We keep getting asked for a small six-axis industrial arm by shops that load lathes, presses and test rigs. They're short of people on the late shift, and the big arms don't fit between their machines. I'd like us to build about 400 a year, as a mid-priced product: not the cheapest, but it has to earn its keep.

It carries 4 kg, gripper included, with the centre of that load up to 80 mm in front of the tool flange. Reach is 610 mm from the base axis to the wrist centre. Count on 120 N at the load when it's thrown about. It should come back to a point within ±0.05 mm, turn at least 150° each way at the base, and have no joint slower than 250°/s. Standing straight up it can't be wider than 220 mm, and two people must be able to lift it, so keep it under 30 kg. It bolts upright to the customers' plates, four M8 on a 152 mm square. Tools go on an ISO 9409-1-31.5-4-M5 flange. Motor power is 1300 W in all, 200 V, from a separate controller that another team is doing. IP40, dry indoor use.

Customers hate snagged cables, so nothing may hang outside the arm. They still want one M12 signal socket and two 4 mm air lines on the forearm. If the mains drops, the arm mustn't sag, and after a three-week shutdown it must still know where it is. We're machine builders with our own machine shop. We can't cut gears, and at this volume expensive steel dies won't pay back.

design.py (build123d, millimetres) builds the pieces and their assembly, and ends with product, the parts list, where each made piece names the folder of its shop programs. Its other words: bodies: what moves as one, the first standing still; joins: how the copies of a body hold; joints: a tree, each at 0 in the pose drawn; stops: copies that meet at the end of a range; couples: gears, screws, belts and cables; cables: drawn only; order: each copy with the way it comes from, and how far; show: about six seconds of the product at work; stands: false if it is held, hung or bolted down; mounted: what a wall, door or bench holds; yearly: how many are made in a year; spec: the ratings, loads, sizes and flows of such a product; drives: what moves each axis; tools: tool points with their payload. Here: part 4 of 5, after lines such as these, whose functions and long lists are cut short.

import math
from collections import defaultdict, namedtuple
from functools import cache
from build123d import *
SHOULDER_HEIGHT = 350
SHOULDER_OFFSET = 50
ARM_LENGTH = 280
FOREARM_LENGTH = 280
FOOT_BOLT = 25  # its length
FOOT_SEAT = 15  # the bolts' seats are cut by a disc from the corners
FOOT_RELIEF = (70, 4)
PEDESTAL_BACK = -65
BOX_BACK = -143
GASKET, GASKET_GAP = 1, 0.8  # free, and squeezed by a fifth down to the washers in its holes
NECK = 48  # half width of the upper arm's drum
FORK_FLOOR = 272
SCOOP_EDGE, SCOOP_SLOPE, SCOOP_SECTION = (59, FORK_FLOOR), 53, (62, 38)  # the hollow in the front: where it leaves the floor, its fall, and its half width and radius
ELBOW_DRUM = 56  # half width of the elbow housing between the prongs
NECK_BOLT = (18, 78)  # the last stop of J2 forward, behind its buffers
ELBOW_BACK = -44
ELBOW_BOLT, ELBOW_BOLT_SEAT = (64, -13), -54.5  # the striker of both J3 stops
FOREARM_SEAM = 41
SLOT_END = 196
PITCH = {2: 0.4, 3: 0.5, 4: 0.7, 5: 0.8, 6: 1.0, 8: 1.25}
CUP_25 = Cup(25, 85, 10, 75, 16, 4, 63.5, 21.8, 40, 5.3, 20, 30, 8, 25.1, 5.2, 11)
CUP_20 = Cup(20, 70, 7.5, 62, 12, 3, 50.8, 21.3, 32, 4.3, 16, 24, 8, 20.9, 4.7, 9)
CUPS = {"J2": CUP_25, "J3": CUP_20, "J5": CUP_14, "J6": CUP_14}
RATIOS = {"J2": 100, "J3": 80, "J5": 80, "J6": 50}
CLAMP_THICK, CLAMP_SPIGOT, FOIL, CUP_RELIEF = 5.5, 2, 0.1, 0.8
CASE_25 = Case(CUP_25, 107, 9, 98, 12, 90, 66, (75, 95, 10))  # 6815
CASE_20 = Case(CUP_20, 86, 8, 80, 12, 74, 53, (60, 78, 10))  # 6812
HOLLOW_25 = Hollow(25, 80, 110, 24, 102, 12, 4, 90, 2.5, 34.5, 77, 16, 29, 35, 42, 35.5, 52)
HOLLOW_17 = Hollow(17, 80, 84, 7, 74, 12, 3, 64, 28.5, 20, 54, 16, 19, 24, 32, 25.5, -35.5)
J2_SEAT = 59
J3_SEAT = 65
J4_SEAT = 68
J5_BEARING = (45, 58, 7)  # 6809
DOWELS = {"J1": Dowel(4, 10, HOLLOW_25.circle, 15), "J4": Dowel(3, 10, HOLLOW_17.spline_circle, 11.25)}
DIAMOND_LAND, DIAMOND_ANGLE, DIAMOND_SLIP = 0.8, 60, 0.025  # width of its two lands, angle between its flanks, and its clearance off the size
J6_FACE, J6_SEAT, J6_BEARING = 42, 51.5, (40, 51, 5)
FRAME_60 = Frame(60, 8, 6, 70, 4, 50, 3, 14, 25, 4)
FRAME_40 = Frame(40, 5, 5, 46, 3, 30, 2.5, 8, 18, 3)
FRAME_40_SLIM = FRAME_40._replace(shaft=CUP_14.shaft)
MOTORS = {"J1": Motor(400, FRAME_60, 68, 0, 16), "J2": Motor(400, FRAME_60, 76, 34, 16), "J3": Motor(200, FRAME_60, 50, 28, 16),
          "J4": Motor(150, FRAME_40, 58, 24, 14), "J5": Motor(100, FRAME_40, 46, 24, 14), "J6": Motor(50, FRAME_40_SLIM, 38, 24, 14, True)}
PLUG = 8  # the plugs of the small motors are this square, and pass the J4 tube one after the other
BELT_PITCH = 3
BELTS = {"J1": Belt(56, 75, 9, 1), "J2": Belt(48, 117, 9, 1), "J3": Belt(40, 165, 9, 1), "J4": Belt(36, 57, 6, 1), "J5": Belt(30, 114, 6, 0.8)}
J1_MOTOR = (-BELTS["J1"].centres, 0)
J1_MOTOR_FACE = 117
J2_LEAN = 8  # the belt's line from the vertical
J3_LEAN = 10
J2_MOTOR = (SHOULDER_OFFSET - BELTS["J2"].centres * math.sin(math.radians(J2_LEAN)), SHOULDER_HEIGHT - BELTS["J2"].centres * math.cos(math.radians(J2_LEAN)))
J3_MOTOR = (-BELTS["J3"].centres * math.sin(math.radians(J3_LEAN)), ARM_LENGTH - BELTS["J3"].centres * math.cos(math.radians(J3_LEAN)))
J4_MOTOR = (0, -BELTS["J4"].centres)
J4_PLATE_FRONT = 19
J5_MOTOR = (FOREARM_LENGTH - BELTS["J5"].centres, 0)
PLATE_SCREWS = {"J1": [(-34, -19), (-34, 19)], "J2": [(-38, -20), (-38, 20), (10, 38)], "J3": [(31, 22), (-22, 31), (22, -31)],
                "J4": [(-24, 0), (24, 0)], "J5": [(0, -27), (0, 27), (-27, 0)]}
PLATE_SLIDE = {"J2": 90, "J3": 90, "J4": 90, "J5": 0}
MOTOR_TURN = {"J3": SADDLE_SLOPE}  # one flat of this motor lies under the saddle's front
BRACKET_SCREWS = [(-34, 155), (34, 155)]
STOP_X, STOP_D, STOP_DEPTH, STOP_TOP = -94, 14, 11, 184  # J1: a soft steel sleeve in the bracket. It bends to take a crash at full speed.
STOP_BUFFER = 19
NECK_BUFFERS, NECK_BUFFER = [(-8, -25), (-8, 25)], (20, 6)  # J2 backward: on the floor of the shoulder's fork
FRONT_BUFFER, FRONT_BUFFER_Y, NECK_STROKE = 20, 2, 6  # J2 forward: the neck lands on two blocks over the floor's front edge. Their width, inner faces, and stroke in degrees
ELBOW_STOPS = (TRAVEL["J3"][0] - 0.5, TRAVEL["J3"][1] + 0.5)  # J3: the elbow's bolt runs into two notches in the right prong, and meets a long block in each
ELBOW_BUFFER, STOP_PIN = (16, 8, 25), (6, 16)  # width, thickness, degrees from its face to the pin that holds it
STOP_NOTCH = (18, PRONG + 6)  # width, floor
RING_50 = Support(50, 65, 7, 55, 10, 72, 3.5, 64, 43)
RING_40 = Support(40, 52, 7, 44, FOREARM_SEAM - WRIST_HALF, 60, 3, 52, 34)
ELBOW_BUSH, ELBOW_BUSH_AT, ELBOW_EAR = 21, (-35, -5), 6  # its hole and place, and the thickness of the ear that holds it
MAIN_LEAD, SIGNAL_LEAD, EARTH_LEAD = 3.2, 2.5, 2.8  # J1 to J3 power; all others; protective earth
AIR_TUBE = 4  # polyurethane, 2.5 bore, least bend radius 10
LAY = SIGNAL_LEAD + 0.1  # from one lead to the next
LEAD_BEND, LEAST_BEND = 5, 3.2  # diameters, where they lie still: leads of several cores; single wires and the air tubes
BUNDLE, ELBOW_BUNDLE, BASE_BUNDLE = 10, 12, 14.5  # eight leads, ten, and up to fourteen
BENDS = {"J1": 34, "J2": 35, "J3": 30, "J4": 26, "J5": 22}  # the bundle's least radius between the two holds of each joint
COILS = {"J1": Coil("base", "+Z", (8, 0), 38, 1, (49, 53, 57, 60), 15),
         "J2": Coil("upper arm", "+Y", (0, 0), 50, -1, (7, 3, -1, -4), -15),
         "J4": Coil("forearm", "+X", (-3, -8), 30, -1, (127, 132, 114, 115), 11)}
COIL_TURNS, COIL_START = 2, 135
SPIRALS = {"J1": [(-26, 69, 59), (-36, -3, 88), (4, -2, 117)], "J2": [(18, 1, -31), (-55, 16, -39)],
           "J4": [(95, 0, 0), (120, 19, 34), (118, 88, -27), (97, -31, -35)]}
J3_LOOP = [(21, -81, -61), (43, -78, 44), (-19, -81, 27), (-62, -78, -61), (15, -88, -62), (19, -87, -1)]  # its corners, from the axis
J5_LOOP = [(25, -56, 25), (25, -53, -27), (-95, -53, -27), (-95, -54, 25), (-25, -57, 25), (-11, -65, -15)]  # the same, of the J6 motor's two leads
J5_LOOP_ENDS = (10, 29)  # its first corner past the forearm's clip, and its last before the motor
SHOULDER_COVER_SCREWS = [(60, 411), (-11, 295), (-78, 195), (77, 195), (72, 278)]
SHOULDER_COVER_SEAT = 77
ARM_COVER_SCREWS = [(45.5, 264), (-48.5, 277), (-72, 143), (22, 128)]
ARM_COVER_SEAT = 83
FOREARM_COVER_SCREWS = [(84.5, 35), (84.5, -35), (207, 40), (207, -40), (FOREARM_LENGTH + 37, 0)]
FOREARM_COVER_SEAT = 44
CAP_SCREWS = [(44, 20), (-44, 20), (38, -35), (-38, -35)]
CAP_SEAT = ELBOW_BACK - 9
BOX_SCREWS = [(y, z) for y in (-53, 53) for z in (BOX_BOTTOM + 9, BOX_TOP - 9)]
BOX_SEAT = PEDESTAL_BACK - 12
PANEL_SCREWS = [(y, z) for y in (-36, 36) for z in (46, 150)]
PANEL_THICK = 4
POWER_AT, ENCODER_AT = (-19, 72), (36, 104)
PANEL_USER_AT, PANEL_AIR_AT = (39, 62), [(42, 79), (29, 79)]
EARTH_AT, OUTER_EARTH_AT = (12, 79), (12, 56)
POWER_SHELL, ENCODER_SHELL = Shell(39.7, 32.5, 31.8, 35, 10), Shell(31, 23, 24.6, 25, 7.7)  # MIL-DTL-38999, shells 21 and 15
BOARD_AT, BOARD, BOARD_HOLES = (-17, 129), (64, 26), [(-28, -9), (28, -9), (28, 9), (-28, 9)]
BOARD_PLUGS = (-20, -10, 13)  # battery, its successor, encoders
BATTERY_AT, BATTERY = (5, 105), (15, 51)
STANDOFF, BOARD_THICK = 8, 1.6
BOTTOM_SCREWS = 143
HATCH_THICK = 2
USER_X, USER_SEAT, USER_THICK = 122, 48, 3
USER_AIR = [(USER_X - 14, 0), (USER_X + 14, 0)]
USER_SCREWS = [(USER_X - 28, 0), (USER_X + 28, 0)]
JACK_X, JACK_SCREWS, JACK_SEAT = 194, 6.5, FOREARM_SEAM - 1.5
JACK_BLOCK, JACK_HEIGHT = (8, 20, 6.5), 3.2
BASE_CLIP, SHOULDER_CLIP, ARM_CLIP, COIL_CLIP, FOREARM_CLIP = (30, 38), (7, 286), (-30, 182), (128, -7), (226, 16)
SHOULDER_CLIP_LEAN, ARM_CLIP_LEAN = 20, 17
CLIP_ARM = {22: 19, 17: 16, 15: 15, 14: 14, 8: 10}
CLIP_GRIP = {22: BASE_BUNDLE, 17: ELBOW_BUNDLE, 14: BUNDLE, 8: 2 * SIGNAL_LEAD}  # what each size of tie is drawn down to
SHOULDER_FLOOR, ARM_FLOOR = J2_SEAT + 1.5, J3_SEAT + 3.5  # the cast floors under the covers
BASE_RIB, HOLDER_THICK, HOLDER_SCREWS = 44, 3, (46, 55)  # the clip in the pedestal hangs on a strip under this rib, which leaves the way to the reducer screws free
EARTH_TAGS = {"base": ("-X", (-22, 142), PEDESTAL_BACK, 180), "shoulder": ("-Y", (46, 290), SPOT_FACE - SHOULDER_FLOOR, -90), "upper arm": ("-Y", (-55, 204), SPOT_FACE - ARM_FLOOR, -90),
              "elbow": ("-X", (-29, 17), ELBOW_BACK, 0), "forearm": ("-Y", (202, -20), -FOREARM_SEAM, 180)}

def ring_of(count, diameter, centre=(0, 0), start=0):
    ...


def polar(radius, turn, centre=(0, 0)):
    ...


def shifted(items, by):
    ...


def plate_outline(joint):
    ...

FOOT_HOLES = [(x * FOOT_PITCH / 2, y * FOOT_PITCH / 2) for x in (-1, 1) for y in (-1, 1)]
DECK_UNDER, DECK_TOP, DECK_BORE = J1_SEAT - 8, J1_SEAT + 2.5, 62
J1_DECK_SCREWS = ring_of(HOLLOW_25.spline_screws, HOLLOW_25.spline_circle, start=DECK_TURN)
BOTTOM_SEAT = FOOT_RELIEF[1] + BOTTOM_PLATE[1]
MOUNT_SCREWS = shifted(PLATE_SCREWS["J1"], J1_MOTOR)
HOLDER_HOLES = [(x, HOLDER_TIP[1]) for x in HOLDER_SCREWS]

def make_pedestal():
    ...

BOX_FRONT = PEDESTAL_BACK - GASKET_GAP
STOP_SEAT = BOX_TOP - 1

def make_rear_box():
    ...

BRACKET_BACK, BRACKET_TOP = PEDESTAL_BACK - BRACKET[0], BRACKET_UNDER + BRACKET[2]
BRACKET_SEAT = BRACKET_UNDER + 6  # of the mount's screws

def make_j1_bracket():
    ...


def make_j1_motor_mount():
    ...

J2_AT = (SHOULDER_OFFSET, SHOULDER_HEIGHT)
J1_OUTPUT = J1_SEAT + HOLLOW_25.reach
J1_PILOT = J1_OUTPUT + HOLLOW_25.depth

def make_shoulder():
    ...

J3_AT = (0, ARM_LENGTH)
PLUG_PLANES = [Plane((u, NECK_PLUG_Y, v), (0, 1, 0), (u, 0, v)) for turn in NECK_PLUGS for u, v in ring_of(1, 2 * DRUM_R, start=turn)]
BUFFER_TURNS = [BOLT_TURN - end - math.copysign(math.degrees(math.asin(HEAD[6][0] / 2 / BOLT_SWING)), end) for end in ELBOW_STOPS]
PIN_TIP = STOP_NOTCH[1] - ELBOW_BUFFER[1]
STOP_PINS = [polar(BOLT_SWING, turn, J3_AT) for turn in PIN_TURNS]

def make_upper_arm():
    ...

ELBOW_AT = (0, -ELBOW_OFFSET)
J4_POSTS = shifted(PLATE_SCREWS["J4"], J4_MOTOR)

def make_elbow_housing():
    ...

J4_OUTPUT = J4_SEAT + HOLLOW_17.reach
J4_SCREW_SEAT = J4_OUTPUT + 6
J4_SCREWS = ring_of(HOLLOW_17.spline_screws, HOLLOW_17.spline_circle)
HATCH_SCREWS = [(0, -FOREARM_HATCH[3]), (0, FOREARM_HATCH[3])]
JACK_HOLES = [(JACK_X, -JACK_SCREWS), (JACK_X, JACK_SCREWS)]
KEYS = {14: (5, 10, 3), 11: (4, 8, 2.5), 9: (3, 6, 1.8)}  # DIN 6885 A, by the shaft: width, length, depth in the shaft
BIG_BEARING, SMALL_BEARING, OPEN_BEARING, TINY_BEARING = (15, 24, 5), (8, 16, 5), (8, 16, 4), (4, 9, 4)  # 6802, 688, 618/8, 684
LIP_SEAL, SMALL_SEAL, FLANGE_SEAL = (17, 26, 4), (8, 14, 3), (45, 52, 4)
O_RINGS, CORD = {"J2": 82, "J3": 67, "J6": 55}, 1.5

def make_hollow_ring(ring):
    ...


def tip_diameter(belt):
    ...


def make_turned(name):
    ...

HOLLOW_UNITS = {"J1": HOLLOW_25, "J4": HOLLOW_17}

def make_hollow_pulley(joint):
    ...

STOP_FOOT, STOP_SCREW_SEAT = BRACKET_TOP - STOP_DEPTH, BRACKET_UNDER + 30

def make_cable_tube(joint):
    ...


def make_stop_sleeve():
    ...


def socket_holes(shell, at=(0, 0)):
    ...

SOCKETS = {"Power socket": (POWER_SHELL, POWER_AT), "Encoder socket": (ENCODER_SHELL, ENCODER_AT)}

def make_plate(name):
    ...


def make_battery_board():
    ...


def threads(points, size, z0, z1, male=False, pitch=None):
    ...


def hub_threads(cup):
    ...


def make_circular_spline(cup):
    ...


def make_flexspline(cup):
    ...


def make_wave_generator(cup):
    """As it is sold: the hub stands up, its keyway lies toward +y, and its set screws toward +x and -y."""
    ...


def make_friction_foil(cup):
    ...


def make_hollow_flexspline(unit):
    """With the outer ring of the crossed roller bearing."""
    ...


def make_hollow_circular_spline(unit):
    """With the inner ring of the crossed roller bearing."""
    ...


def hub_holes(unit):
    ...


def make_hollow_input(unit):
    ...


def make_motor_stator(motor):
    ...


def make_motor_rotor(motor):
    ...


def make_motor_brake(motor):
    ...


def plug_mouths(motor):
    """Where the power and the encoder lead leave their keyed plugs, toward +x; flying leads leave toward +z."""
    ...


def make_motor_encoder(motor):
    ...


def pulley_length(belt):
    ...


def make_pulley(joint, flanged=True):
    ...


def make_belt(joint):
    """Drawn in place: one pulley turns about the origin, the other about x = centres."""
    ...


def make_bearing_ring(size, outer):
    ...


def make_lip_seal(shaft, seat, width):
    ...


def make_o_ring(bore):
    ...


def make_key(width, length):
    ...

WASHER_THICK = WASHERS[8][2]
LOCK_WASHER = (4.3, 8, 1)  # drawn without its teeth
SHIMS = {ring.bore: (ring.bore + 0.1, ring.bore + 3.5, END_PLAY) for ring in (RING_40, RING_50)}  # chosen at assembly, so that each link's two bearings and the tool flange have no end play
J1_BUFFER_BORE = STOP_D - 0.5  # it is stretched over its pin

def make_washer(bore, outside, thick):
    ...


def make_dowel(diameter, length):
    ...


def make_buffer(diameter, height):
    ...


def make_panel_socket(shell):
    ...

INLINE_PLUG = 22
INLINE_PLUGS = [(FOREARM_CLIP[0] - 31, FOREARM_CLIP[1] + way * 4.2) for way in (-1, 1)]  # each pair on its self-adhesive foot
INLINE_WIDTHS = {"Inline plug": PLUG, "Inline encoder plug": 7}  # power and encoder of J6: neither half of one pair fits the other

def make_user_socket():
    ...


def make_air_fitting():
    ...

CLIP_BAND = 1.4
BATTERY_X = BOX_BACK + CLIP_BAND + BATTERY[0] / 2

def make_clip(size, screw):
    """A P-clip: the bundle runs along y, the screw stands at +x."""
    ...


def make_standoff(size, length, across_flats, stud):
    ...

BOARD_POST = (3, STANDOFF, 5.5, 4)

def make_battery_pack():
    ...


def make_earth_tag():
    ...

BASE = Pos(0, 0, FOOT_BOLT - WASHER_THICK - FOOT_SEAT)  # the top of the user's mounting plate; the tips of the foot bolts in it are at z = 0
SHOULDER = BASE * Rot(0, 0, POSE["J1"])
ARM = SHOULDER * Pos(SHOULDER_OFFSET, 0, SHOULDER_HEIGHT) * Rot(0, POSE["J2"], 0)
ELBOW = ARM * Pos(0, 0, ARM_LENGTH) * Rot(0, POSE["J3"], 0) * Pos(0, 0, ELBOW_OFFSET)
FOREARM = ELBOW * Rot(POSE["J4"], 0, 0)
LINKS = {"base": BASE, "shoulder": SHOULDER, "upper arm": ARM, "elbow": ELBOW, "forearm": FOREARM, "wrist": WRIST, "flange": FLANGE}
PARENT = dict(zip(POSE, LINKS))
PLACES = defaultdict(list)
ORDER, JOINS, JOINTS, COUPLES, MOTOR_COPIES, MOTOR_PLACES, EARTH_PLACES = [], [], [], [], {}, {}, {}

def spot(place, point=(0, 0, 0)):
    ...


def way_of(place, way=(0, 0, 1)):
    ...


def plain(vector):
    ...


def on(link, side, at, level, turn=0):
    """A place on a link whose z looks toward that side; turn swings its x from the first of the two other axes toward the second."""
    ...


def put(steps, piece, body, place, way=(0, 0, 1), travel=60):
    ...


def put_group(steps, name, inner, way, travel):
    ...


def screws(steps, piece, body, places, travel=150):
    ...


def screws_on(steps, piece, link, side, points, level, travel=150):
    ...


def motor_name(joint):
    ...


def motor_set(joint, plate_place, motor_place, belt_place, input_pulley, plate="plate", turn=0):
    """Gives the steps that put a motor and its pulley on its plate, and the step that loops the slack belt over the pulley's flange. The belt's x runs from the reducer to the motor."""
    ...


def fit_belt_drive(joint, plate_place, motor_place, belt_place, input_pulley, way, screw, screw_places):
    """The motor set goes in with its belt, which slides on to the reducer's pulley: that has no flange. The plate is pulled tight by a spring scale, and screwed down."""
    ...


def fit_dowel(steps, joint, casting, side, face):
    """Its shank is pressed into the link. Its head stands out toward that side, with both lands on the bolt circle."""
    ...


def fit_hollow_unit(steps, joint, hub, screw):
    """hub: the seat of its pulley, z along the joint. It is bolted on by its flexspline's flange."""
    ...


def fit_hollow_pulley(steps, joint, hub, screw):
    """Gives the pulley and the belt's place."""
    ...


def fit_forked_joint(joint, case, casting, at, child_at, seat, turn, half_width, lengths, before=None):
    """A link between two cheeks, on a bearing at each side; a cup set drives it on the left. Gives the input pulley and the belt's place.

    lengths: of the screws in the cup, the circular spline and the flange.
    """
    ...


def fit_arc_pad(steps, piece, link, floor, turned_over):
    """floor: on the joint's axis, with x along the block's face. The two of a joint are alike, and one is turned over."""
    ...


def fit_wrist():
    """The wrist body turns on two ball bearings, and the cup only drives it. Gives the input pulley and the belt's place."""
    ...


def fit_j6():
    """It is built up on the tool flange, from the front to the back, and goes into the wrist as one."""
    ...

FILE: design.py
def fit_cross_motor(joint, at, seat, leads, screw, pulley, belt_place):
    """A motor that lies across its link, with its plate on the left side."""
    link, frame = PARENT[joint], MOTORS[joint].frame
    plate = on(link, "-Y", at, seat + frame.plate)
    fit_belt_drive(joint, plate, on(link, "+Y", at, seat, leads), belt_place, pulley, way_of(belt_place), screw, [on(link, "+Y", p, seat + frame.plate) for p in shifted(PLATE_SCREWS[joint], at)])


def fit_clip(link, side, at, floor, size, turn, screw="Cap screw M4x8", steps=ORDER):
    place = on(link, side, at, floor, turn)
    clip = put(steps, f"Cable clip {size}", link, place)
    screws(steps, screw, link, [place * Pos(CLIP_ARM[size], 0, 2 * CLIP_BAND)])
    return clip


def fit_earth_tag(steps, link, side, at, level, turn):
    """Gives the place of its barrel's mouth, with x along the wires."""
    place = on(link, side, at, level, turn)
    put(steps, "Lock washer", link, place)
    put(steps, "Earth tag", link, place * Pos(0, 0, LOCK_WASHER[2]))
    screws(steps, "Button screw M4x6", link, [place * Pos(0, 0, LOCK_WASHER[2] + 1)])
    return place * Pos(12, 0, LOCK_WASHER[2] + 2)


def fit_bolt(link, at, level):
    put(ORDER, "Washer M6", link, on(link, "-Y", at, level))
    screws_on(ORDER, "Bright screw M6x12", link, "-Y", [at], level - WASHER_THICK)


def fit_elbow_stops(steps, arm):
    for at, turn, end in zip(STOP_PINS, BUFFER_TURNS, ELBOW_STOPS):
        pin = put(steps, "Stop pin", "upper arm", on("upper arm", "-Y", at, -PIN_TIP))
        buffer = fit_arc_pad(steps, "J3 buffer", "upper arm", on("upper arm", "+Y", J3_AT, -STOP_NOTCH[1], turn), end < 0)
        JOINS.extend([[pin, arm, "press"], [buffer, pin, "press"]])


def fit_services(steps, link, side, user, air, level, turn=0):
    put(steps, "User socket", link, on(link, side, user, level))
    for at in air:
        put(steps, "Air fitting", link, on(link, side, at, level, turn))

def base_and_shoulder():
    put(ORDER, "Pedestal", "base", BASE)
    EARTH_PLACES["base"] = fit_earth_tag(ORDER, "base", *EARTH_TAGS["base"])
    put(ORDER, "J1 bracket", "base", BASE, (-1, 0, 0))
    screws_on(ORDER, "Cap screw M8x70", "base", "-X", BRACKET_SCREWS, BRACKET_BACK)

    # The belt is dropped over the motor's pulley on the bench, and goes through the window with it. The shoulder's cable tube comes down into its loop,
    # and the hollow pulley slides up into it. It is then tensioned from behind and above, with the box off.
    hub, face, from_below = on("base", "+Z", (0, 0), J1_OUTPUT - HOLLOW_25.hub_end, 180), on("base", "+Z", J1_MOTOR, J1_MOTOR_FACE), []
    pulley, belt = fit_hollow_pulley(from_below, "J1", hub, "Cap screw M3x8")
    inner, belt = motor_set("J1", face, face, belt, pulley, "mount", 180)
    put_group(ORDER, "J1 motor set", inner + [belt], (-1, 0, 0), 160)
    screws_on(ORDER, "Washer M6", "base", "+Z", MOUNT_SCREWS, BRACKET_SEAT, 25)
    screws_on(ORDER, "Cap screw M6x20", "base", "+Z", MOUNT_SCREWS, BRACKET_SEAT + WASHER_THICK, 60)

    turret = []
    casting = put(turret, "Shoulder", "shoulder", SHOULDER)
    for at in NECK_BUFFERS:
        JOINS.append([put(turret, "J2 buffer", "shoulder", on("shoulder", "+Z", at, FORK_FLOOR)), casting, "glue"])
    for y in (-FRONT_BUFFER_Y, FRONT_BUFFER_Y + FRONT_BUFFER):
        JOINS.append([put(turret, "J2 front buffer", "shoulder", on("shoulder", "-Y", SCOOP_EDGE, y), (0, 1, 0)), casting, "glue"])
    fit_dowel(turret, "J1", casting, "-Z", J1_OUTPUT)
    put(turret, "J1 cable tube", "shoulder", on("shoulder", "+Z", (0, 0), J1_PILOT), (0, 0, -1))
    fit_hollow_unit(turret, "J1", hub, "Cap screw M4x35")
    put_group(ORDER, "shoulder set", turret, (0, 0, 1), 100)
    screws_on(ORDER, "Cap screw M4x16", "base", "-Z", J1_DECK_SCREWS, DECK_UNDER, 180)
    ORDER.extend(from_below)
    put(ORDER, "Clip holder", "base", on("base", "+Z", (0, 0), BASE_RIB - HOLDER_THICK), (0, 0, -1))
    screws_on(ORDER, "Cap screw M4x10", "base", "-Z", HOLDER_HOLES, BASE_RIB - HOLDER_THICK)
    fit_clip("base", "-Z", BASE_CLIP, BASE_RIB - HOLDER_THICK, 22, -90)
    put(ORDER, "Bottom plate", "base", on("base", "-Z", (0, 0), BOTTOM_SEAT))
    screws_on(ORDER, "Button screw M4x8", "base", "-Z", ring_of(4, BOTTOM_SCREWS, start=45), FOOT_RELIEF[1])
    put(ORDER, "Box gasket", "base", on("base", "+X", (0, 0), BOX_FRONT - (GASKET - GASKET_GAP) / 2), (0, 0, -1), 100)
    screws_on(ORDER, "Washer M4", "base", "-X", BOX_SCREWS, PEDESTAL_BACK, 60)
    put(ORDER, "Rear box", "base", BASE, (-1, 0, 0), 100)
    screws_on(ORDER, "Cap screw M4x18", "base", "-X", BOX_SCREWS, BOX_SEAT)
    sleeve = put(ORDER, "Stop sleeve", "base", on("base", "+Z", (STOP_X, 0), STOP_FOOT))
    screws_on(ORDER, "Cap screw M5x30", "base", "+Z", [(STOP_X, 0)], STOP_SCREW_SEAT, 60)
    JOINS.append([put(ORDER, "J1 buffer", "base", on("base", "+Z", (STOP_X, 0), STOP_SEAT)), sleeve, "press"])

    panel, outer = [], BOX_BACK - PANEL_THICK
    put(panel, "Connector plate", "base", on("base", "+X", (0, 0), outer))
    for piece, (shell, at) in SOCKETS.items():
        put(panel, piece, "base", on("base", "-X", at, outer))
        screws_on(panel, "Button screw M3x6", "base", "-X", socket_holes(shell, at), outer - 2.5)
    fit_services(panel, "base", "-X", PANEL_USER_AT, PANEL_AIR_AT, outer)
    screws_on(panel, "Standoff", "base", "+X", shifted(BOARD_HOLES, BOARD_AT), BOX_BACK)
    put(panel, "Battery board", "base", on("base", "+X", BOARD_AT, BOX_BACK + STANDOFF))
    screws_on(panel, "Button screw M3x6", "base", "+X", shifted(BOARD_HOLES, BOARD_AT), BOX_BACK + STANDOFF + BOARD_THICK)
    clip = fit_clip("base", "+X", BATTERY_AT, BOX_BACK, BATTERY[0], -90, "Button screw M4x6", panel)
    JOINS.append([put(panel, "Battery pack", "base", on("base", "-Y", (BATTERY_X, BATTERY_AT[1]), BATTERY_AT[0] - 8)), clip, "clamp"])
    EARTH_PLACES["plate"] = fit_earth_tag(panel, "base", "+X", EARTH_AT, BOX_BACK, -90)
    put(panel, "Lock washer", "base", on("base", "-X", OUTER_EARTH_AT, outer))
    screws_on(panel, "Button screw M4x6", "base", "-X", [OUTER_EARTH_AT], outer - LOCK_WASHER[2])
    put_group(ORDER, "connector set", panel, (-1, 0, 0), 60)
    screws_on(ORDER, "Button screw M4x10", "base", "-X", PANEL_SCREWS, outer)

    # The front pair of foot bolts. In use all four holes are bolted
    for at in FOOT_HOLES[2:]:
        put(ORDER, "Washer M8", "base", on("base", "+Z", at, FOOT_SEAT))
    screws_on(ORDER, f"Bright screw M8x{FOOT_BOLT}", "base", "+Z", FOOT_HOLES[2:], FOOT_SEAT + WASHER_THICK, 60)


def arm_and_elbow():
    drive = fit_forked_joint("J2", CASE_25, "Upper arm", J2_AT, (0, 0), J2_SEAT, -90 - J2_LEAN, NECK, (20, 16, 20), fit_elbow_stops)
    fit_cross_motor("J2", J2_MOTOR, J2_SEAT, 180, "Cap screw M4x12", *drive)
    fit_bolt("upper arm", NECK_BOLT, -NECK)
    for plug in PLUG_PLANES:
        put(ORDER, "Set screw M4x6", "upper arm", ARM * Location(plug), travel=20)
    drive = fit_forked_joint("J3", CASE_20, "Elbow housing", J3_AT, ELBOW_AT, J3_SEAT, -90 - J3_LEAN, ELBOW_DRUM, (18, 12, 18))
    fit_cross_motor("J3", J3_MOTOR, J3_SEAT, MOTOR_TURN["J3"] - 90, "Cap screw M4x10", *drive)
    fit_bolt("elbow", ELBOW_BOLT, ELBOW_BOLT_SEAT)
    hub = on("elbow", "+X", (0, 0), J4_SEAT + HOLLOW_17.hub_end, -90)
    fit_hollow_unit(ORDER, "J4", hub, "Cap screw M3x14")
    pulley, belt = fit_hollow_pulley(ORDER, "J4", hub, "Cap screw M3x14")
    face = J4_PLATE_FRONT - FRAME_40.plate
    fit_belt_drive("J4", on("elbow", "+X", J4_MOTOR, face), on("elbow", "+X", J4_MOTOR, face, 90), belt, pulley, way_of(ELBOW, (-1, 0, 0)), "Cap screw M3x10", [on("elbow", "-X", at, face) for at in J4_POSTS])


def forearm_and_wrist():
    put(ORDER, "J4 cable tube", "forearm", on("forearm", "+X", (0, 0), J4_OUTPUT), travel=90)
    inner = []
    casting = put(inner, "Forearm", "forearm", FOREARM)
    fit_dowel(inner, "J4", casting, "-X", J4_OUTPUT)
    put_group(ORDER, "forearm set", inner, way_of(FOREARM, (1, 0, 0)), 60)
    screws_on(ORDER, "Cap screw M3x12", "forearm", "+X", J4_SCREWS, J4_SCREW_SEAT, 250)
    put(ORDER, "Forearm hatch", "forearm", on("forearm", "+X", (0, 0), SLOT_END), travel=140)
    screws_on(ORDER, "Button screw M3x6", "forearm", "+X", HATCH_SCREWS, SLOT_END + HATCH_THICK)
    put(ORDER, "Tension block", "forearm", on("forearm", "+Y", (JACK_X, 0), JACK_SEAT))
    screws_on(ORDER, "Cap screw M3x12", "forearm", "+Y", JACK_HOLES, JACK_SEAT + JACK_BLOCK[2])
    plate_edge = J5_MOTOR[0] + max(u + r for u, _, r in plate_outline("J5"))
    screws_on(ORDER, "Set screw M3x16", "forearm", "+X", [(JACK_SEAT + JACK_HEIGHT, 0)], plate_edge + 16)
    fit_cross_motor("J5", J5_MOTOR, FOREARM_SEAM, 90, "Cap screw M3x8", *fit_wrist())
    fit_j6()

    plate = []
    put(plate, "User plate", "forearm", on("forearm", "+Z", (USER_X, 0), USER_SEAT))
    fit_services(plate, "forearm", "+Z", (USER_X, 0), USER_AIR, USER_SEAT + USER_THICK)
    put_group(ORDER, "user set", plate, way_of(FOREARM), 60)
    screws_on(ORDER, "Button screw M3x8", "forearm", "+Z", USER_SCREWS, USER_SEAT + USER_THICK)


def clips_and_covers():
    fit_clip("shoulder", "-Y", SHOULDER_CLIP, -SHOULDER_FLOOR, 22, -SHOULDER_CLIP_LEAN)
    fit_clip("upper arm", "-Y", ARM_CLIP, -ARM_FLOOR, 17, -ARM_CLIP_LEAN)
    JOINS.append([put(ORDER, "Elbow bush", "elbow", on("elbow", "-X", ELBOW_BUSH_AT, ELBOW_BACK)), "Elbow housing-1", "press"])
    fit_clip("forearm", "-Y", COIL_CLIP, -FOREARM_SEAM, 14, 0, "Cap screw M3x8")
    fit_clip("forearm", "-Y", FOREARM_CLIP, -FOREARM_SEAM, 8, -90, "Cap screw M3x8")
    for name, at in zip(INLINE_WIDTHS, INLINE_PLUGS):
        JOINS.append([put(ORDER, name, "forearm", on("forearm", "-Y", at, -FOREARM_SEAM)), "Forearm-1", "glue"])
    for link in list(EARTH_TAGS)[1:]:
        EARTH_PLACES[link] = fit_earth_tag(ORDER, link, *EARTH_TAGS[link])
    put(ORDER, "Elbow cap", "elbow", ELBOW, (-1, 0, 0))
    screws_on(ORDER, "Bright screw M3x14", "elbow", "-X", CAP_SCREWS, CAP_SEAT)
    for side, way, hand in (("+Y", 1, "left"), ("-Y", -1, "right")):
        put(ORDER, f"Shoulder cover {hand}", "shoulder", SHOULDER, (0, way, 0))
        screws_on(ORDER, "Bright screw M3x12", "shoulder", side, SHOULDER_COVER_SCREWS, way * SHOULDER_COVER_SEAT)
        put(ORDER, f"Arm cover {hand}", "upper arm", ARM, (0, way, 0))
        screws_on(ORDER, "Bright screw M3x12", "upper arm", side, ARM_COVER_SCREWS, way * ARM_COVER_SEAT)
        put(ORDER, "Forearm cover", "forearm", FOREARM * Rot(90 - 90 * way, 0, 0), (0, 1, 0))
        screws_on(ORDER, "Bright screw M3x8", "forearm", side, FOREARM_COVER_SCREWS, way * FOREARM_COVER_SEAT)


base_and_shoulder()
arm_and_elbow()
forearm_and_wrist()
clips_and_covers()

# ======== Harness. A way is a list of corners (link, point, bend radius). It is held once on each link, and free from there to the next.

SOCKET_BACK, LANE = BOX_BACK + 4, 39.5
FOLD, FOLD_X, FOLD_Y, FOLD_Z = 24.5, (-22, 28), 61, 25  # the slack in the pedestal: its bend, its ends, its place beside the J1 coil, and its run under that
TRUNK_Z, SHOULDER_RUN, ARM_RUN, COIL_RUN = [floor - CLIP_BAND - CLIP_GRIP[size] / 2 for floor, size in
                                            ((BASE_RIB - HOLDER_THICK, 22), (-SHOULDER_FLOOR, 22), (-ARM_FLOOR, 17), (-FOREARM_SEAM, 14))]  # the middle of each clip
CAP_TURN, CAP_SWING = ELBOW_BACK - 26, (18, -12)  # x of the bend in the elbow cap, and where it comes out past the J4 line
BRANCH = 31  # z of the leads that pass over the J4 coil
BRANCH_BEND = 25  # of a lead that leaves the trunk between two holds


def corner(link, point, radius=0):
    """A radius of 0 stands for the lead's least bend."""
    return (link, spot(LINKS[link], point), radius)


def corners(link, *points, radius=0):
    return [corner(link, point, radius) for point in points]


def past_clip(link, clip, y, lean, distance, radius=0):
    x, z = polar(distance, 90 - lean, clip)
    return corner(link, (x, y, z), radius)


def coil(joint):
    """Its full turns, four corners to each."""
    link, side, centre, radius, hand, levels, pitch = COILS[joint]
    places = [polar(radius * math.sqrt(2), COIL_START + hand * 90 * k, centre) for k in range(4)]
    return [(link, spot(on(link, side, at, level + turn * pitch)), radius) for turn in range(COIL_TURNS) for at, level in zip(places, levels)]


def over_j1():
    """From the pedestal's clip up the coil, through the tube, and past the J2 motor to the right cheek."""
    (x, y), bend = BASE_CLIP, BENDS["J1"]
    return [*corners("base", (x, y, TRUNK_Z), (x - 12, y, TRUNK_Z), radius=bend), *coil("J1"), *corners("base", *SPIRALS["J1"], radius=bend),
            *corners("shoulder", (0, 0, 201), (-23, -26, 217), radius=bend), past_clip("shoulder", SHOULDER_CLIP, SHOULDER_RUN, SHOULDER_CLIP_LEAN, -66, bend)]


def over_j2():
    """In through the hollow ring to the far side of the drum, back along the coil, and up the neck."""
    (*_, radius, _, levels, pitch), bend = COILS["J2"], BENDS["J2"]
    return [past_clip("shoulder", SHOULDER_CLIP, SHOULDER_RUN, SHOULDER_CLIP_LEAN, 16, bend), corner("shoulder", (SHOULDER_OFFSET - 5, -74, SHOULDER_HEIGHT + 8), bend),
            *corners("upper arm", *SPIRALS["J2"], radius=bend), *coil("J2"), corner("upper arm", (-radius, levels[0] + COIL_TURNS * pitch, 70), bend),
            past_clip("upper arm", ARM_CLIP, ARM_RUN, ARM_CLIP_LEAN, -40, bend)]


def over_j3():
    """Once round the axis under the right cover, and in through the hollow ring to the elbow's bush."""
    bend = BENDS["J3"]
    return [past_clip("upper arm", ARM_CLIP, ARM_RUN, ARM_CLIP_LEAN, 17, bend), *[corner("upper arm", (x, y, ARM_LENGTH + z), bend) for x, y, z in J3_LOOP],
            corner("elbow", (2, *ELBOW_BUSH_AT), bend)]


def over_j4():
    """Round in the cap, through the tube, along the coil, and up through the forearm's clip."""
    (x, z), bend = COIL_CLIP, BENDS["J4"]
    return [*corners("elbow", (CAP_TURN, *ELBOW_BUSH_AT), (CAP_TURN, *CAP_SWING), (CAP_TURN / 2, *CAP_SWING), (0, 0, 0), radius=bend),
            *corners("forearm", *SPIRALS["J4"], radius=bend), *coil("J4")[:-1], *corners("forearm", (x, COIL_RUN, z - bend - 1), (x, COIL_RUN, z), radius=bend)]


# The trunk runs from the pedestal's clip to the forearm's.
TO_SHOULDER = over_j1()
TO_ARM = TO_SHOULDER + over_j2()
TO_BUSH = TO_ARM + over_j3()
TRUNK = TO_BUSH + over_j4()
IN_SHOULDER, IN_ARM, IN_CAP = len(TO_SHOULDER) - 1, len(TO_ARM) - 1, len(TO_BUSH)  # the corners before the shoulder's and the arm's clip, and after the bush
# Across the trunk, as radius and angle: a core of eight that runs to the forearm, and the leads of J1 to J4 in the core's seven valleys
CORE_TURN = -70  # the air tubes lie on the inside of the J3 loop and the J4 coil
TUBE_RING, LEAD_RING = (BUNDLE - AIR_TUBE) / 2, (BUNDLE - SIGNAL_LEAD) / 2
CORE = {"earth": (0.8, 180), "air 1": (TUBE_RING, -42), "air 2": (TUBE_RING, 42),
        **{lead: (LEAD_RING, 100 + 40 * k) for k, lead in enumerate(("J5 power", "J6 power", "J6 encoder", "J5 encoder", "user"))}}
VALLEYS = {"J1": (5.3, 0), "J2 power": (5.8, 77), "J3 power": (6.1, 120), "J4 power": (5.7, 160), "J4 encoder": (5.7, 200), "J3 encoder": (5.7, 240), "J2 encoder": (5.3, 283)}
LAYS = {lead: polar(radius, CORE_TURN + turn) for lead, (radius, turn) in (CORE | VALLEYS).items()}
# The core lies off the trunk's middle as far as other leads run with it
OFF_CENTRE = [polar(1.1, CORE_TURN - 27)] * IN_ARM + [polar(1.1, CORE_TURN)] * (IN_CAP + 1 - IN_ARM) + [(0, 0)] * (len(TRUNK) - IN_CAP - 1)


def strand(way, offsets):
    """One lead's own corners along a way. It has an offset for each corner, all given across the way's start."""
    own = [(way[0][0], way[0][1] + offsets[0], 0)]
    for k, ((_, before, _), (link, here, radius), (_, after, _)) in enumerate(zip(way, way[1:], way[2:]), 1):
        come, go = (here - before).normalized(), (after - here).normalized()
        mitres = [offset - come * (offset.dot(go) / (1 + come.dot(go))) for offset in offsets]
        own.append((link, here + mitres[k], radius - offsets[k].dot((go - come * go.dot(come)).normalized())))
        offsets = [mitre - go * mitre.dot(go) for mitre in mitres]
    return own + [(way[-1][0], way[-1][1] + offsets[-1], 0)]


def along(way, k, distance, radius=0):
    """A further corner, so far past corner k of a way."""
    return (way[k][0], way[k][1] + (way[k + 1][1] - way[k][1]).normalized() * distance, radius)


def in_trunk(lead):
    return strand(TRUNK, [Vector(0, *at) for at in shifted(OFF_CENTRE, LAYS[lead])])


def branch(lead, height):
    """The corner at which a lead leaves the others, above the coil's clip."""
    link, end, _ = in_trunk(lead)[-1]
    return [(link, end + way_of(FOREARM) * (height - COIL_CLIP[1]), 0)]


def slack(lead, side):
    """A fold in the pedestal, on the way to its clip. It lets the connector plate come out 150 mm."""
    (rear, front), y, middle, top = FOLD_X, side * FOLD_Y, FOLD_Z + 2 * FOLD, FOLD_Z + 4 * FOLD
    ahead, under = BASE_CLIP[0] + 30, BASE_CLIP[1] - 2 * FOLD
    fold = [(ahead, BASE_CLIP[1], TRUNK_Z), (ahead, under, FOLD_Z), (rear, under, FOLD_Z), (rear, y, FOLD_Z), (rear, y, middle), (front, y, middle), (front, y, top), (-10, y, top)]
    way = TRUNK[:1] + [corner("base", point, FOLD) for point in fold] + [corner("base", (PEDESTAL_BACK, side * LANE, top - 30))]
    return [(link, point, radius if k else 0) for k, (link, point, radius) in enumerate(strand(way, [in_trunk(lead)[0][1] - way[0][1]] * len(way))[-2:0:-1])]


def from_panel(at, across_lane):
    """From the connector plate, past one side of the J1 motor."""
    y, z = at
    lane = math.copysign(LANE, y) + across_lane
    return corners("base", (SOCKET_BACK, y, z), (SOCKET_BACK + 14, y, z), (SOCKET_BACK + 29, lane, z), (PEDESTAL_BACK + 8, lane, z))


def to_plug(joint, plug, straight, radius=0):
    x, y, z = plug_mouths(MOTORS[joint])[plug]
    return [(PARENT[joint], spot(MOTOR_PLACES[joint], (x + extra, y, z)), radius) for extra in (straight, 0)]


def to_tag(name, side, straight, radius=0):
    """Each tag takes two wires side by side."""
    return [(name if name in LINKS else "base", spot(EARTH_PLACES[name], (extra, side * EARTH_LEAD / 2, 0)), radius) for extra in (straight, 0)]


def cable(diameter, finish, way):
    """The points and directions of a lead that rounds each corner of its way."""
    through = [[way[0][0], plain(way[0][1]), plain((way[1][1] - way[0][1]).normalized())]]
    least = diameter * (LEAD_BEND if diameter in (MAIN_LEAD, SIGNAL_LEAD) else LEAST_BEND)
    for (_, before, _), (link, here, radius), (_, after, _) in zip(way, way[1:], way[2:]):
        come, go = (here - before).normalized(), (after - here).normalized()
        half, radius = math.acos(come.dot(go)) / 2, max(radius, least)
        cut, inward = radius * math.tan(half), (go - come).normalized()
        arc = [(here - come * cut, come), (here + inward * (radius / math.cos(half) - radius), (come + go).normalized()), (here + go * cut, go)]
        for point, heading in arc if half > 0.5 else arc[1:2] if cut < 1.5 else arc[::2]:
            if (point - Vector(through[-1][1])).dot(heading) > 1 and (way[-1][1] - point).length > 1:
                through.append([link, plain(point), plain(heading)])
    through.append([way[-1][0], plain(way[-1][1]), plain((way[-1][1] - way[-2][1]).normalized())])
    return {"d": diameter, "finish": finish, "through": through}


def motor_leads(kind, finish, socket_at, pins):
    """J6 has flying leads with plugs in the forearm. They cross J5 in one long loop under the right cover: round the axis, back over their plugs, and in through the hollow ring."""
    side, plug = (-1, 0) if kind == "power" else (1, 1)
    x, z = INLINE_PLUGS[plug]
    run, clip_run = -FOREARM_SEAM - PLUG / 2 - 0.5, -FOREARM_SEAM - CLIP_BAND - CLIP_GRIP[8] / 2
    near, mouth = to_plug("J1", plug, 20)
    drop = [("base", Vector(near[1].X, side * (FOLD_Y + 10), near[1].Z + rise), 0) for rise in (36, -3)]
    tails = {"J1": drop + [near, mouth], "J2": to_plug("J2", plug, 27, BRANCH_BEND),
             "J3": [along(in_trunk(f"J3 {kind}"), IN_ARM - 2, 88, BRANCH_BEND)] + to_plug("J3", plug, 30, BRANCH_BEND), "J4": to_plug("J4", plug, 14),
             "J5": branch(f"J5 {kind}", BRANCH + 1) + to_plug("J5", plug, 13), "J6": branch(f"J6 {kind}", z) + corners("forearm", (x - INLINE_PLUG, run, z), (x - INLINE_PLUG / 2, run, z))}
    cables = []
    for (joint, tail), shared in zip(tails.items(), (0, IN_SHOULDER, IN_ARM - 1, IN_CAP + 1, -1, -1)):
        lead, pin = f"{joint} {kind}", pins[joint]
        way = slack(lead, side) + in_trunk(lead)[1:shared] if shared else slack("J1", side)[:3]
        cables.append(cable(MAIN_LEAD if kind == "power" and joint < "J4" else SIGNAL_LEAD, finish, from_panel(pin, pin[0] - socket_at[0]) + way + tail))
    (first, last), bend = J5_LOOP_ENDS, BENDS["J5"]
    u, v, w = plug_mouths(MOTORS["J6"])[plug]
    end = [("wrist", spot(MOTOR_PLACES["J6"], (u, v, w + extra)), bend) for extra in (last, 0)]
    loop = [*[past_clip("forearm", FOREARM_CLIP, clip_run, 90, distance, bend) for distance in (0, first)],
            *[corner("forearm", (FOREARM_LENGTH + ahead, y, up), bend) for ahead, y, up in J5_LOOP], end[0]]
    loop = strand(loop, [way_of(FOREARM) * (side * SIGNAL_LEAD / 2)] * len(loop))
    start = corners("forearm", (x + INLINE_PLUG / 2, run, z), (x + INLINE_PLUG / 2 + 3, run, z)) + [("forearm", loop[0][1] - way_of(FOREARM, (7, 0, 0)), 0)]
    return cables + [cable(SIGNAL_LEAD, finish, start + loop[1:-1] + end)]


def earth_wires(pin):
    """From the power socket to the connector plate, and on from tag to tag over each joint."""
    trunk, z = in_trunk("earth"), EARTH_AT[1] - 23
    ways = [corners("base", (SOCKET_BACK, *pin), (SOCKET_BACK + 18, *pin), (SOCKET_BACK + 18, -5, z)) + to_tag("plate", -1, 11),
            to_tag("plate", 1, 11)[::-1] + corners("base", (-114, 10, z), (-114, -42, 40), (-74, -42, 40), (-74, -53, 70)) + to_tag("base", 1, 19),
            to_tag("base", -1, 12)[::-1] + corners("base", (-86, -48, 134), (-86, -46, 108), (PEDESTAL_BACK + 12, -45, 110))
            + slack("earth", -1) + trunk[1:IN_SHOULDER + 1] + [along(trunk, IN_SHOULDER, 36)] + to_tag("shoulder", 1, 17),
            to_tag("shoulder", -1, 13)[::-1] + [along(trunk, IN_SHOULDER, 44)] + trunk[IN_SHOULDER + 1:IN_ARM + 1] + to_tag("upper arm", -1, 20, BRANCH_BEND),
            to_tag("upper arm", 1, 30)[::-1] + [along(trunk, IN_ARM, 18)] + trunk[IN_ARM + 1:IN_CAP + 1] + [along(trunk, IN_CAP, 38)] + to_tag("elbow", 1, 20),
            to_tag("elbow", -1, 30, BRANCH_BEND)[::-1] + trunk[IN_CAP + 3:-1] + branch("earth", 8)
            + corners("forearm", (152, COIL_RUN, 8), (152, -FOREARM_SEAM - 3, EARTH_TAGS["forearm"][1][1])) + to_tag("forearm", 0, 0)[1:]]
    return [cable(EARTH_LEAD, "yellow rubber", way) for way in ways]

def harness():
    power = dict(zip(("earth", "J2", "J5", "J3", "J6", "J1", "J4"), ring_of(6, POWER_SHELL.clamp - MAIN_LEAD - 0.2, POWER_AT) + [POWER_AT]))
    encoder = dict(zip(("J2", "J5", "J3", "battery", "J6", "J1", "J4"), ring_of(6, 2 * LAY, ENCODER_AT) + [ENCODER_AT]))
    cables = motor_leads("power", "orange rubber", POWER_AT, power) + motor_leads("encoder", "green rubber", ENCODER_AT, encoder) + earth_wires(power["earth"])
    for lead, finish, at, across_lane, top in (("user", "grey rubber", PANEL_USER_AT, 0, (USER_X, 0)), ("air 1", "blue plastic", PANEL_AIR_AT[0], AIR_TUBE, USER_AIR[0]), ("air 2", "blue plastic", PANEL_AIR_AT[1], -AIR_TUBE, USER_AIR[1])):
        tail = branch(lead, BRANCH + AIR_TUBE * (lead == "user")) + corners("forearm", (*top, BRANCH), (*top, USER_SEAT + USER_THICK - 7))
        cables.append(cable(SIGNAL_LEAD if lead == "user" else AIR_TUBE, finish, from_panel(at, across_lane) + slack(lead, 1) + in_trunk(lead)[1:-1] + tail))
    board, (y, z) = BOX_BACK + STANDOFF + BOARD_THICK, BOARD_AT
    end = BATTERY_AT[0] - 8 - BATTERY[1] / 2
    for finish, side in (("red rubber", -1.25), ("black rubber", 1.25)):
        pole, pin = BATTERY_AT[1] + side, y + BOARD_PLUGS[0] + side
        cables.append(cable(1.4, finish, corners("base", (BATTERY_X, end, pole), (BATTERY_X, end - 7 + side, pole), (board + 16, pin - 4, pole + 8), (board + 16, pin, z), (board, pin, z))))
    pin = y + BOARD_PLUGS[2]
    return cables + [cable(2.5, "red rubber", corners("base", (board, pin, z), (board + 15, pin, z), (board + 15, *encoder["battery"]), (SOCKET_BACK, *encoder["battery"])))]


# ======== Pieces

WHITE = "#eef0f3 paint"
# N m rated, N m peak, degrees a second. Each torque is the lesser of the reducer's rating and 0.7 of the motor's times the ratio; no motor passes 5700 rpm.
RATINGS = {"J1": (63, 137, 330), "J2": (87, 157, 285), "J3": (34, 74, 350), "J4": (18, 43, 415), "J5": (7.8, 23, 415), "J6": (5.4, 18, 680)}
SCREW_NORMS = {"Cap screw": "ISO4762", "Bright screw": "ISO4762", "Button screw": "ISO7380", "Set screw": "ISO4026", "Washer": "ISO7089"}


def made(names, material, finish):
    return {name: {"folder": name.lower().replace(" ", "_"), "material": material, "finish": finish} for name in names}


def bought(name, finish, grams, material="alloy steel", **more):
    return {"bought": name, "material": material, "finish": finish, "grams": round(grams, 1), **more}


def piece_list():
    pieces = {
        **made(["Pedestal", "Rear box", "Shoulder", "Shoulder cover left", "Shoulder cover right", "Upper arm", "Arm cover left", "Arm cover right",
                "Elbow housing", "Elbow cap", "Forearm", "Forearm cover", "Wrist body"], "aluminium A356", WHITE),
        **made(["Forearm hatch", "User plate"], "aluminium 5052-H32", WHITE),
        **made(["Connector plate", "Bottom plate"], "aluminium 5052-H32", "aluminium"),
        **made([f"{joint} motor plate" for joint in PLATE_SLIDE] + ["Tension block", "Clip holder"], "mild steel S235", "zinc steel"),
        **made(["Stop sleeve"], "steel C45", "zinc steel"),
        **made(["J1 bracket"], "aluminium 7075-T6", "aluminium"),
        **made(["J2 bearing cap", "J3 bearing cap", "J5 bearing cap", "J1 motor mount"], "aluminium 6061-T6", "aluminium"),
        **made(["J1 hollow pulley", "J4 hollow pulley"], "aluminium 6061-T6", "anodised aluminium"),
        **made([f"{joint} {piece}" for joint in ("J2", "J3", "J5") for piece in ("reducer housing", "clamp ring", "input shaft")], "steel C45", "blackened steel"),
        **made(["J5 bell pulley", "J6 adapter", "J6 pilot ring", "J6 clamp ring", "Hollow ring 50", "Hollow ring 40"], "steel C45", "blackened steel"),
        **made(["J1 cable tube", "J4 cable tube"], "acetal (POM)", "white plastic"),
        **made(["J6 reducer housing", "J6 retainer", "Tool flange"], "stainless steel 303", "stainless steel"),
        **made(["J2 front buffer", "J3 buffer", "J5 buffer"], "rubber", "#e8e4d8 rubber"),
        **made(["Box gasket"], "silicone", "white rubber"),
        **made(["Battery board"], "FR4", "green plastic")}
    for (joint, unit), grams in zip(HOLLOW_UNITS.items(), (2050, 950)):
        name = f"hollow shaft strain wave reducer, size {unit.size}, {unit.ratio} to 1, with crossed roller bearing"
        tapped = threads(ring_of(unit.spline_screws, unit.spline_circle), unit.screw, unit.reach, unit.reach - 2.5 * unit.screw)
        pieces[f"{joint} reducer flexspline"] = bought(name, "grey steel", 0.6 * grams)
        pieces[f"{joint} reducer circular spline"] = bought(name, "bright steel", 0.3 * grams, threads=tapped)
        pieces[f"{joint} reducer input"] = bought(name, "bright steel", 0.1 * grams, threads=threads(ring_of(6, unit.hub_circle), 3, *hub_holes(unit)))
    for (joint, cup), grams in zip(CUPS.items(), ((210, 84, 126), (130, 56, 84), (45, 18, 27), (45, 18, 27))):
        name = f"strain wave reducer, {'high-torque ' * (cup is CUP_25)}cup component set {cup.size}, {RATIOS[joint]} to 1, {RATINGS[joint][0]} N m"
        pieces[f"{joint} reducer circular spline"] = bought(name, "grey steel", grams[0], "cast iron")
        pieces[f"{joint} reducer flexspline"] = bought(name, "bright steel", grams[1])
        pieces[f"{joint} reducer wave generator"] = bought(name, "bright steel", grams[2], "bearing steel", threads=hub_threads(cup))
        pieces[f"Friction foil {cup.size}"] = bought(f"diamond-coated friction shim for a size {cup.size} flexspline, {cup.bore} x {cup.boss} x {FOIL}", "grey steel", 0.0004 * cup.boss**2, "spring steel")
    for joint, grams in zip(MOTORS, (1150, 1700, 1200, 720, 600, 500)):
        motor, piece = MOTORS[joint], motor_name(joint)
        name = (f"AC servo motor 200 V {motor.watts} W, {motor.watts / 314:.2f} N m at 3000 rpm, 3.5 times that at peak, 6000 rpm at most, shaft {motor.frame.shaft} x {motor.frame.shaft_length} with oil seal, "
                "17 bit absolute encoder, " + ("flying leads" if motor.flying_leads else "keyed plugs") + (", spring brake 24 V" if motor.brake else ""))
        turning = 0.14 if motor.frame is FRAME_40_SLIM else 0.19  # the rotor's share of the motor's mass
        pieces[f"{piece} stator"] = bought(name, "black paint", grams * ((0.72 if motor.brake else 0.95) - turning))
        pieces[f"{piece} rotor"] = bought(name, "bright steel", grams * turning)
        pieces[f"{piece} encoder"] = bought(name, "#b02020 plastic", grams * 0.05, "PBT-GF30")
        if motor.brake:
            pieces[f"{piece} brake"] = bought(name, "grey steel", grams * 0.23)
    for joint, belt in BELTS.items():
        frame, tip, middle = MOTORS[joint].frame, tip_diameter(belt), pulley_length(belt) / 2
        tapped = [{"male": False, "d": frame.screw, "pitch": PITCH[frame.screw], "from": [tip / 2, 0, middle], "to": [frame.shaft / 2, 0, middle]}]
        for kind, words in (("Pulley", "flanged timing pulley"), ("Plain pulley", "timing pulley without flanges")):
            if f"{kind} {belt.teeth} teeth" in PLACES:
                pieces[f"{kind} {belt.teeth} teeth"] = bought(f"{words} HTD 3M, {belt.teeth} teeth, {belt.width} mm belt, bore {frame.shaft}", "aluminium", 0.0039 * tip**2 * middle, "aluminium 6061", threads=tapped)
        length = 2 * belt.centres + belt.teeth * BELT_PITCH
        pieces[f"{joint} belt"] = bought(f"timing belt HTD 3M, {belt.width} wide, endless, {length} long", "black rubber", 0.0022 * length * belt.width, "rubber", flexible=True)
    for ring in ("outer", "inner"):
        pieces.update({f"Bearing {number} {ring} ring": {"bought": f"BEARING {number}"} for number in (6802, 688, 684)})
        for number, (bore, outside, width), grams in ((6815, CASE_25.bearing, 150), (6812, CASE_20.bearing, 104), (6810, RING_50[:3], 52), (6809, J5_BEARING, 40), (6808, RING_40[:3], 33), ("618-8", OPEN_BEARING, 3)):
            name = f"{'open' if number == '618-8' else 'sealed'} ball bearing {number}, {bore} x {outside} x {width}"
            pieces[f"Bearing {number} {ring} ring"] = bought(name, "ground steel", grams * (0.6 if ring == "outer" else 0.4), "bearing steel")
        pieces[f"Bearing 4005 {ring} ring"] = bought("slim crossed roller bearing {} x {} x {}, 3.1 kN".format(*J6_BEARING), "ground steel", 16 if ring == "outer" else 11, "bearing steel")
    for bore, (_, outside, thick) in SHIMS.items():
        pieces[f"Shim ring {bore}"] = bought(f"shim ring {bore} x {outside} x {thick}, steel", "bright steel", 0.013 * bore, "spring steel")
    for width, length, _ in KEYS.values():
        pieces[f"Key {width}"] = bought(f"parallel key DIN6885 A {width} x {width} x {length}, steel C45", "bright steel", 0.007 * width**2 * length, "steel C45")
    pieces.update({f"{joint} O-ring": {"bought": f"ORING {bore}x{CORD}", "material": "rubber NBR"} for joint, bore in O_RINGS.items()})
    pieces.update({name: {"bought": f"{norm} {name.split()[-1]}"} for name in PLACES for kind, norm in SCREW_NORMS.items() if name.startswith(kind)})
    for diameter, length, _, _ in DOWELS.values():
        pieces[f"Dowel {diameter}x{length}"] = bought(f"hardened diamond locating pin {diameter} x {length}, shank m6, head {diameter - DIAMOND_SLIP:g}, steel", "ground steel", 0.0055 * diameter**2 * length, "bearing steel")
    for size, grip in CLIP_GRIP.items():
        pieces[f"Cable clip {size}"] = bought(f"nylon cable tie with a screw eye, size {size}, drawn tight round a bundle of {grip:g} mm", "black plastic", 2, "PA6")
    size, length, _, stud = BOARD_POST
    pieces["Standoff"] = bought(f"hexagon standoff M{size} x {length}, male-female, brass", "brass", 1.5, "brass",
                                threads=threads([(0, 0)], size, 0, -stud, True) + threads([(0, 0)], size, length, length - 2 * size))
    for name in PLACES:
        if name.startswith("Bright screw"):
            pieces[name]["finish"] = "zinc steel"
    return pieces | {
        "Lip seal": bought("rotary shaft seal 17 x 26 x 4, NBR", "black rubber", 2, "rubber NBR"),
        "J5 lip seal": bought("rotary shaft seal 8 x 14 x 3, NBR", "black rubber", 0.6, "rubber NBR"),
        "J6 lip seal": bought("rotary shaft seal 45 x 52 x 4, NBR", "black rubber", 3, "rubber NBR"),
        "Snap ring": bought("flat wire circlip SW 40 for a shaft, 2.3 x 1.5, groove 39 x 1.6", "blackened steel", 3.3, "spring steel", flexible=True),
        "J5 stop pin": bought("hardened dowel pin 8 m6 x 16 with a pulling thread, steel, ISO 8735", "ground steel", 5, "bearing steel"),
        "Stop pin": bought("hardened dowel pin 6 m6 x 16, steel, ISO 8734", "ground steel", 3.5, "bearing steel"),
        "J1 buffer": bought("polyurethane rubber sleeve 13.5 x 19 x 16, 90 Shore A", "#e8e4d8 rubber", 2.5, "rubber"),
        "J2 buffer": bought("polyurethane rubber pad 20 x 6, 90 Shore A", "#e8e4d8 rubber", 2.2, "rubber"),
        "Power socket": bought("keyed circular connector, shell 21, 37 pins of 7.5 A and two earth pins of 13 A, flange mount, with cable clamp, 250 V", "nickel", 80, "zinc"),
        "Encoder socket": bought("keyed circular connector, shell 15, key A, 37 pins, shielded, flange mount, with cable clamp, 250 V, 5 A", "nickel", 45, "zinc"),
        "User socket": bought("circular connector M12 A, 8 pins, screw-in, 30 V, 2 A", "black plastic", 9, "PA6-GF30", threads=threads([(0, 0)], 12, 0, -7, True, 1)),
        "Air fitting": bought("bulkhead push-in pneumatic fitting, 4 mm tube, 10 bar", "nickel", 6, "brass", threads=threads([(0, 0)], 8, 0, -7, True, 1)),
        "Inline plug": bought("keyed and latched wire-to-wire connector pair, 6 pins, 250 V, 3 A, on a self-adhesive foot", "black plastic", 2, "PA6"),
        "Inline encoder plug": bought("keyed and latched wire-to-wire signal connector pair, 8 pins, 50 V, 1 A, on a self-adhesive foot", "black plastic", 2, "PA6"),
        "Cable tie": bought("cable tie 2.5 x 160, nylon, 80 N", "black plastic", 0.4, "PA6", flexible=True),
        "Cable clip 15": bought("nylon P-clip 15 mm", "black plastic", 2, "PA6"),
        "Battery pack": bought("primary lithium battery pack 3.6 V 2.4 Ah in a shrink sleeve, with fuse, two leads and plug", "#3050a0 plastic", 20, "PVC"),
        "Elbow bush": bought(f"slit rubber cable grommet for a {ELBOW_BUSH} mm hole and a {ELBOW_BUNDLE} mm bundle", "black rubber", 2, "rubber NBR"),
        "Lock washer": bought("serrated lock washer DIN6798 A 4.3", "zinc steel", 0.2, "spring steel"),
        "Earth tag": bought("crimp ring terminal M4 for two protective earth wires of 1.5 mm2", "tin", 1, "copper")}


def copies(name, shape):
    return [place * shape for place in PLACES[name]]


if __name__ == "__main__":
    assembly = Compound(children=[
        *copies("Pedestal", make_pedestal()),  # Pedestal
        *copies("Shoulder", make_shoulder()),  # Shoulder
        *copies("J2 buffer", make_buffer(*NECK_BUFFER)),  # J2 buffer
        *copies("J2 front buffer", make_plate("J2 front buffer")),  # J2 front buffer
        *copies("J1 cable tube", make_cable_tube("J1")),  # J1 cable tube
        *copies("J1 reducer flexspline", make_hollow_flexspline(HOLLOW_25)),  # J1 reducer flexspline
        *copies("J1 reducer circular spline", make_hollow_circular_spline(HOLLOW_25)),  # J1 reducer circular spline
        *copies("J1 reducer input", make_hollow_input(HOLLOW_25)),  # J1 reducer input
        *copies("J1 hollow pulley", make_hollow_pulley("J1")),  # J1 hollow pulley
        *copies("Clip holder", make_plate("Clip holder")),  # Clip holder
        *copies("Cable clip 22", make_clip(22, 4)),  # Cable clip 22
        *copies("Lock washer", make_washer(*LOCK_WASHER)),  # Lock washer
        *copies("Earth tag", make_earth_tag()),  # Earth tag
        *copies("J1 bracket", make_j1_bracket()),  # J1 bracket
        *copies("J1 motor mount", make_j1_motor_mount()),  # J1 motor mount
        *copies("Motor 400 W stator", make_motor_stator(MOTORS["J1"])),  # Motor 400 W stator
        *copies("Motor 400 W rotor", make_motor_rotor(MOTORS["J1"])),  # Motor 400 W rotor
        *copies("Motor 400 W encoder", make_motor_encoder(MOTORS["J1"])),  # Motor 400 W encoder
        *copies("Pulley 56 teeth", make_pulley("J1")),  # Pulley 56 teeth
        *copies("J1 belt", make_belt("J1")),  # J1 belt
        *copies("Bottom plate", make_plate("Bottom plate")),  # Bottom plate
        *copies("Box gasket", make_plate("Box gasket")),  # Box gasket
        *copies("Rear box", make_rear_box()),  # Rear box
        *copies("Stop sleeve", make_stop_sleeve()),  # Stop sleeve
        *copies("J1 buffer", make_washer(J1_BUFFER_BORE, STOP_BUFFER, STOP_TOP - STOP_SEAT)),  # J1 buffer
        *copies("Connector plate", make_plate("Connector plate")),  # Connector plate
        *copies("Power socket", make_panel_socket(POWER_SHELL)),  # Power socket
        *copies("Encoder socket", make_panel_socket(ENCODER_SHELL)),  # Encoder socket
        *copies("User socket", make_user_socket()),  # User socket
        *copies("Air fitting", make_air_fitting()),  # Air fitting
        *copies("Standoff", make_standoff(*BOARD_POST)),  # Standoff
        *copies("Battery board", make_battery_board()),  # Battery board
        *copies("Cable clip 15", make_clip(15, 4)),  # Cable clip 15
        *copies("Battery pack", make_battery_pack()),  # Battery pack
        *copies("Upper arm", make_upper_arm()),  # Upper arm
        *copies("Bearing 6810 outer ring", make_bearing_ring(RING_50[:3], True)),  # Bearing 6810 outer ring
        *copies("Bearing 6810 inner ring", make_bearing_ring(RING_50[:3], False)),  # Bearing 6810 inner ring
        *copies("Stop pin", make_dowel(*STOP_PIN)),  # Stop pin
        *copies("J3 buffer", make_plate("J3 buffer")),  # J3 buffer
        *copies("Bearing 6815 outer ring", make_bearing_ring(CASE_25.bearing, True)),  # Bearing 6815 outer ring
        *copies("Bearing 6815 inner ring", make_bearing_ring(CASE_25.bearing, False)),  # Bearing 6815 inner ring
        *copies("J2 reducer housing", make_turned("J2 reducer housing")),  # J2 reducer housing
        *copies("Friction foil 25", make_friction_foil(CUP_25)),  # Friction foil 25
        *copies("J2 reducer flexspline", make_flexspline(CUP_25)),  # J2 reducer flexspline
        *copies("J2 clamp ring", make_turned("J2 clamp ring")),  # J2 clamp ring
        *copies("J2 reducer circular spline", make_circular_spline(CUP_25)),  # J2 reducer circular spline
        *copies("J2 bearing cap", make_turned("J2 bearing cap")),  # J2 bearing cap
        *copies("Bearing 6802 outer ring", make_bearing_ring(BIG_BEARING, True)),  # Bearing 6802 outer ring
        *copies("Bearing 6802 inner ring", make_bearing_ring(BIG_BEARING, False)),  # Bearing 6802 inner ring
        *copies("Lip seal", make_lip_seal(*LIP_SEAL)),  # Lip seal
        *copies("J2 O-ring", make_o_ring(O_RINGS["J2"])),  # J2 O-ring
        *copies("J2 input shaft", make_turned("J2 input shaft")),  # J2 input shaft
        *copies("Key 5", make_key(*KEYS[FRAME_60.shaft][:2])),  # Key 5
        *copies("Key 4", make_key(*KEYS[CUP_25.shaft][:2])),  # Key 4
        *copies("Key 3", make_key(*KEYS[CUP_20.shaft][:2])),  # Key 3
        *copies("J2 reducer wave generator", make_wave_generator(CUP_25)),  # J2 reducer wave generator
        *copies("Bearing 688 outer ring", make_bearing_ring(SMALL_BEARING, True)),  # Bearing 688 outer ring
        *copies("Bearing 688 inner ring", make_bearing_ring(SMALL_BEARING, False)),  # Bearing 688 inner ring
        *copies("Plain pulley 48 teeth", make_pulley("J2", flanged=False)),  # Plain pulley 48 teeth
        *copies("Hollow ring 50", make_hollow_ring(RING_50)),  # Hollow ring 50
        *copies("J2 motor plate", make_plate("J2 motor plate")),  # J2 motor plate
        *copies("Motor 400 W braked stator", make_motor_stator(MOTORS["J2"])),  # Motor 400 W braked stator
        *copies("Motor 400 W braked rotor", make_motor_rotor(MOTORS["J2"])),  # Motor 400 W braked rotor
        *copies("Motor 400 W braked encoder", make_motor_encoder(MOTORS["J2"])),  # Motor 400 W braked encoder
        *copies("Motor 400 W braked brake", make_motor_brake(MOTORS["J2"])),  # Motor 400 W braked brake
        *copies("Pulley 48 teeth", make_pulley("J2")),  # Pulley 48 teeth
        *copies("J2 belt", make_belt("J2")),  # J2 belt
        *copies("Elbow housing", make_elbow_housing()),  # Elbow housing
        *copies("Bearing 6812 outer ring", make_bearing_ring(CASE_20.bearing, True)),  # Bearing 6812 outer ring
        *copies("Bearing 6812 inner ring", make_bearing_ring(CASE_20.bearing, False)),  # Bearing 6812 inner ring
        *copies("J3 reducer housing", make_turned("J3 reducer housing")),  # J3 reducer housing
        *copies("Friction foil 20", make_friction_foil(CUP_20)),  # Friction foil 20
        *copies("J3 reducer flexspline", make_flexspline(CUP_20)),  # J3 reducer flexspline
        *copies("J3 clamp ring", make_turned("J3 clamp ring")),  # J3 clamp ring
        *copies("J3 reducer circular spline", make_circular_spline(CUP_20)),  # J3 reducer circular spline
        *copies("J3 bearing cap", make_turned("J3 bearing cap")),  # J3 bearing cap
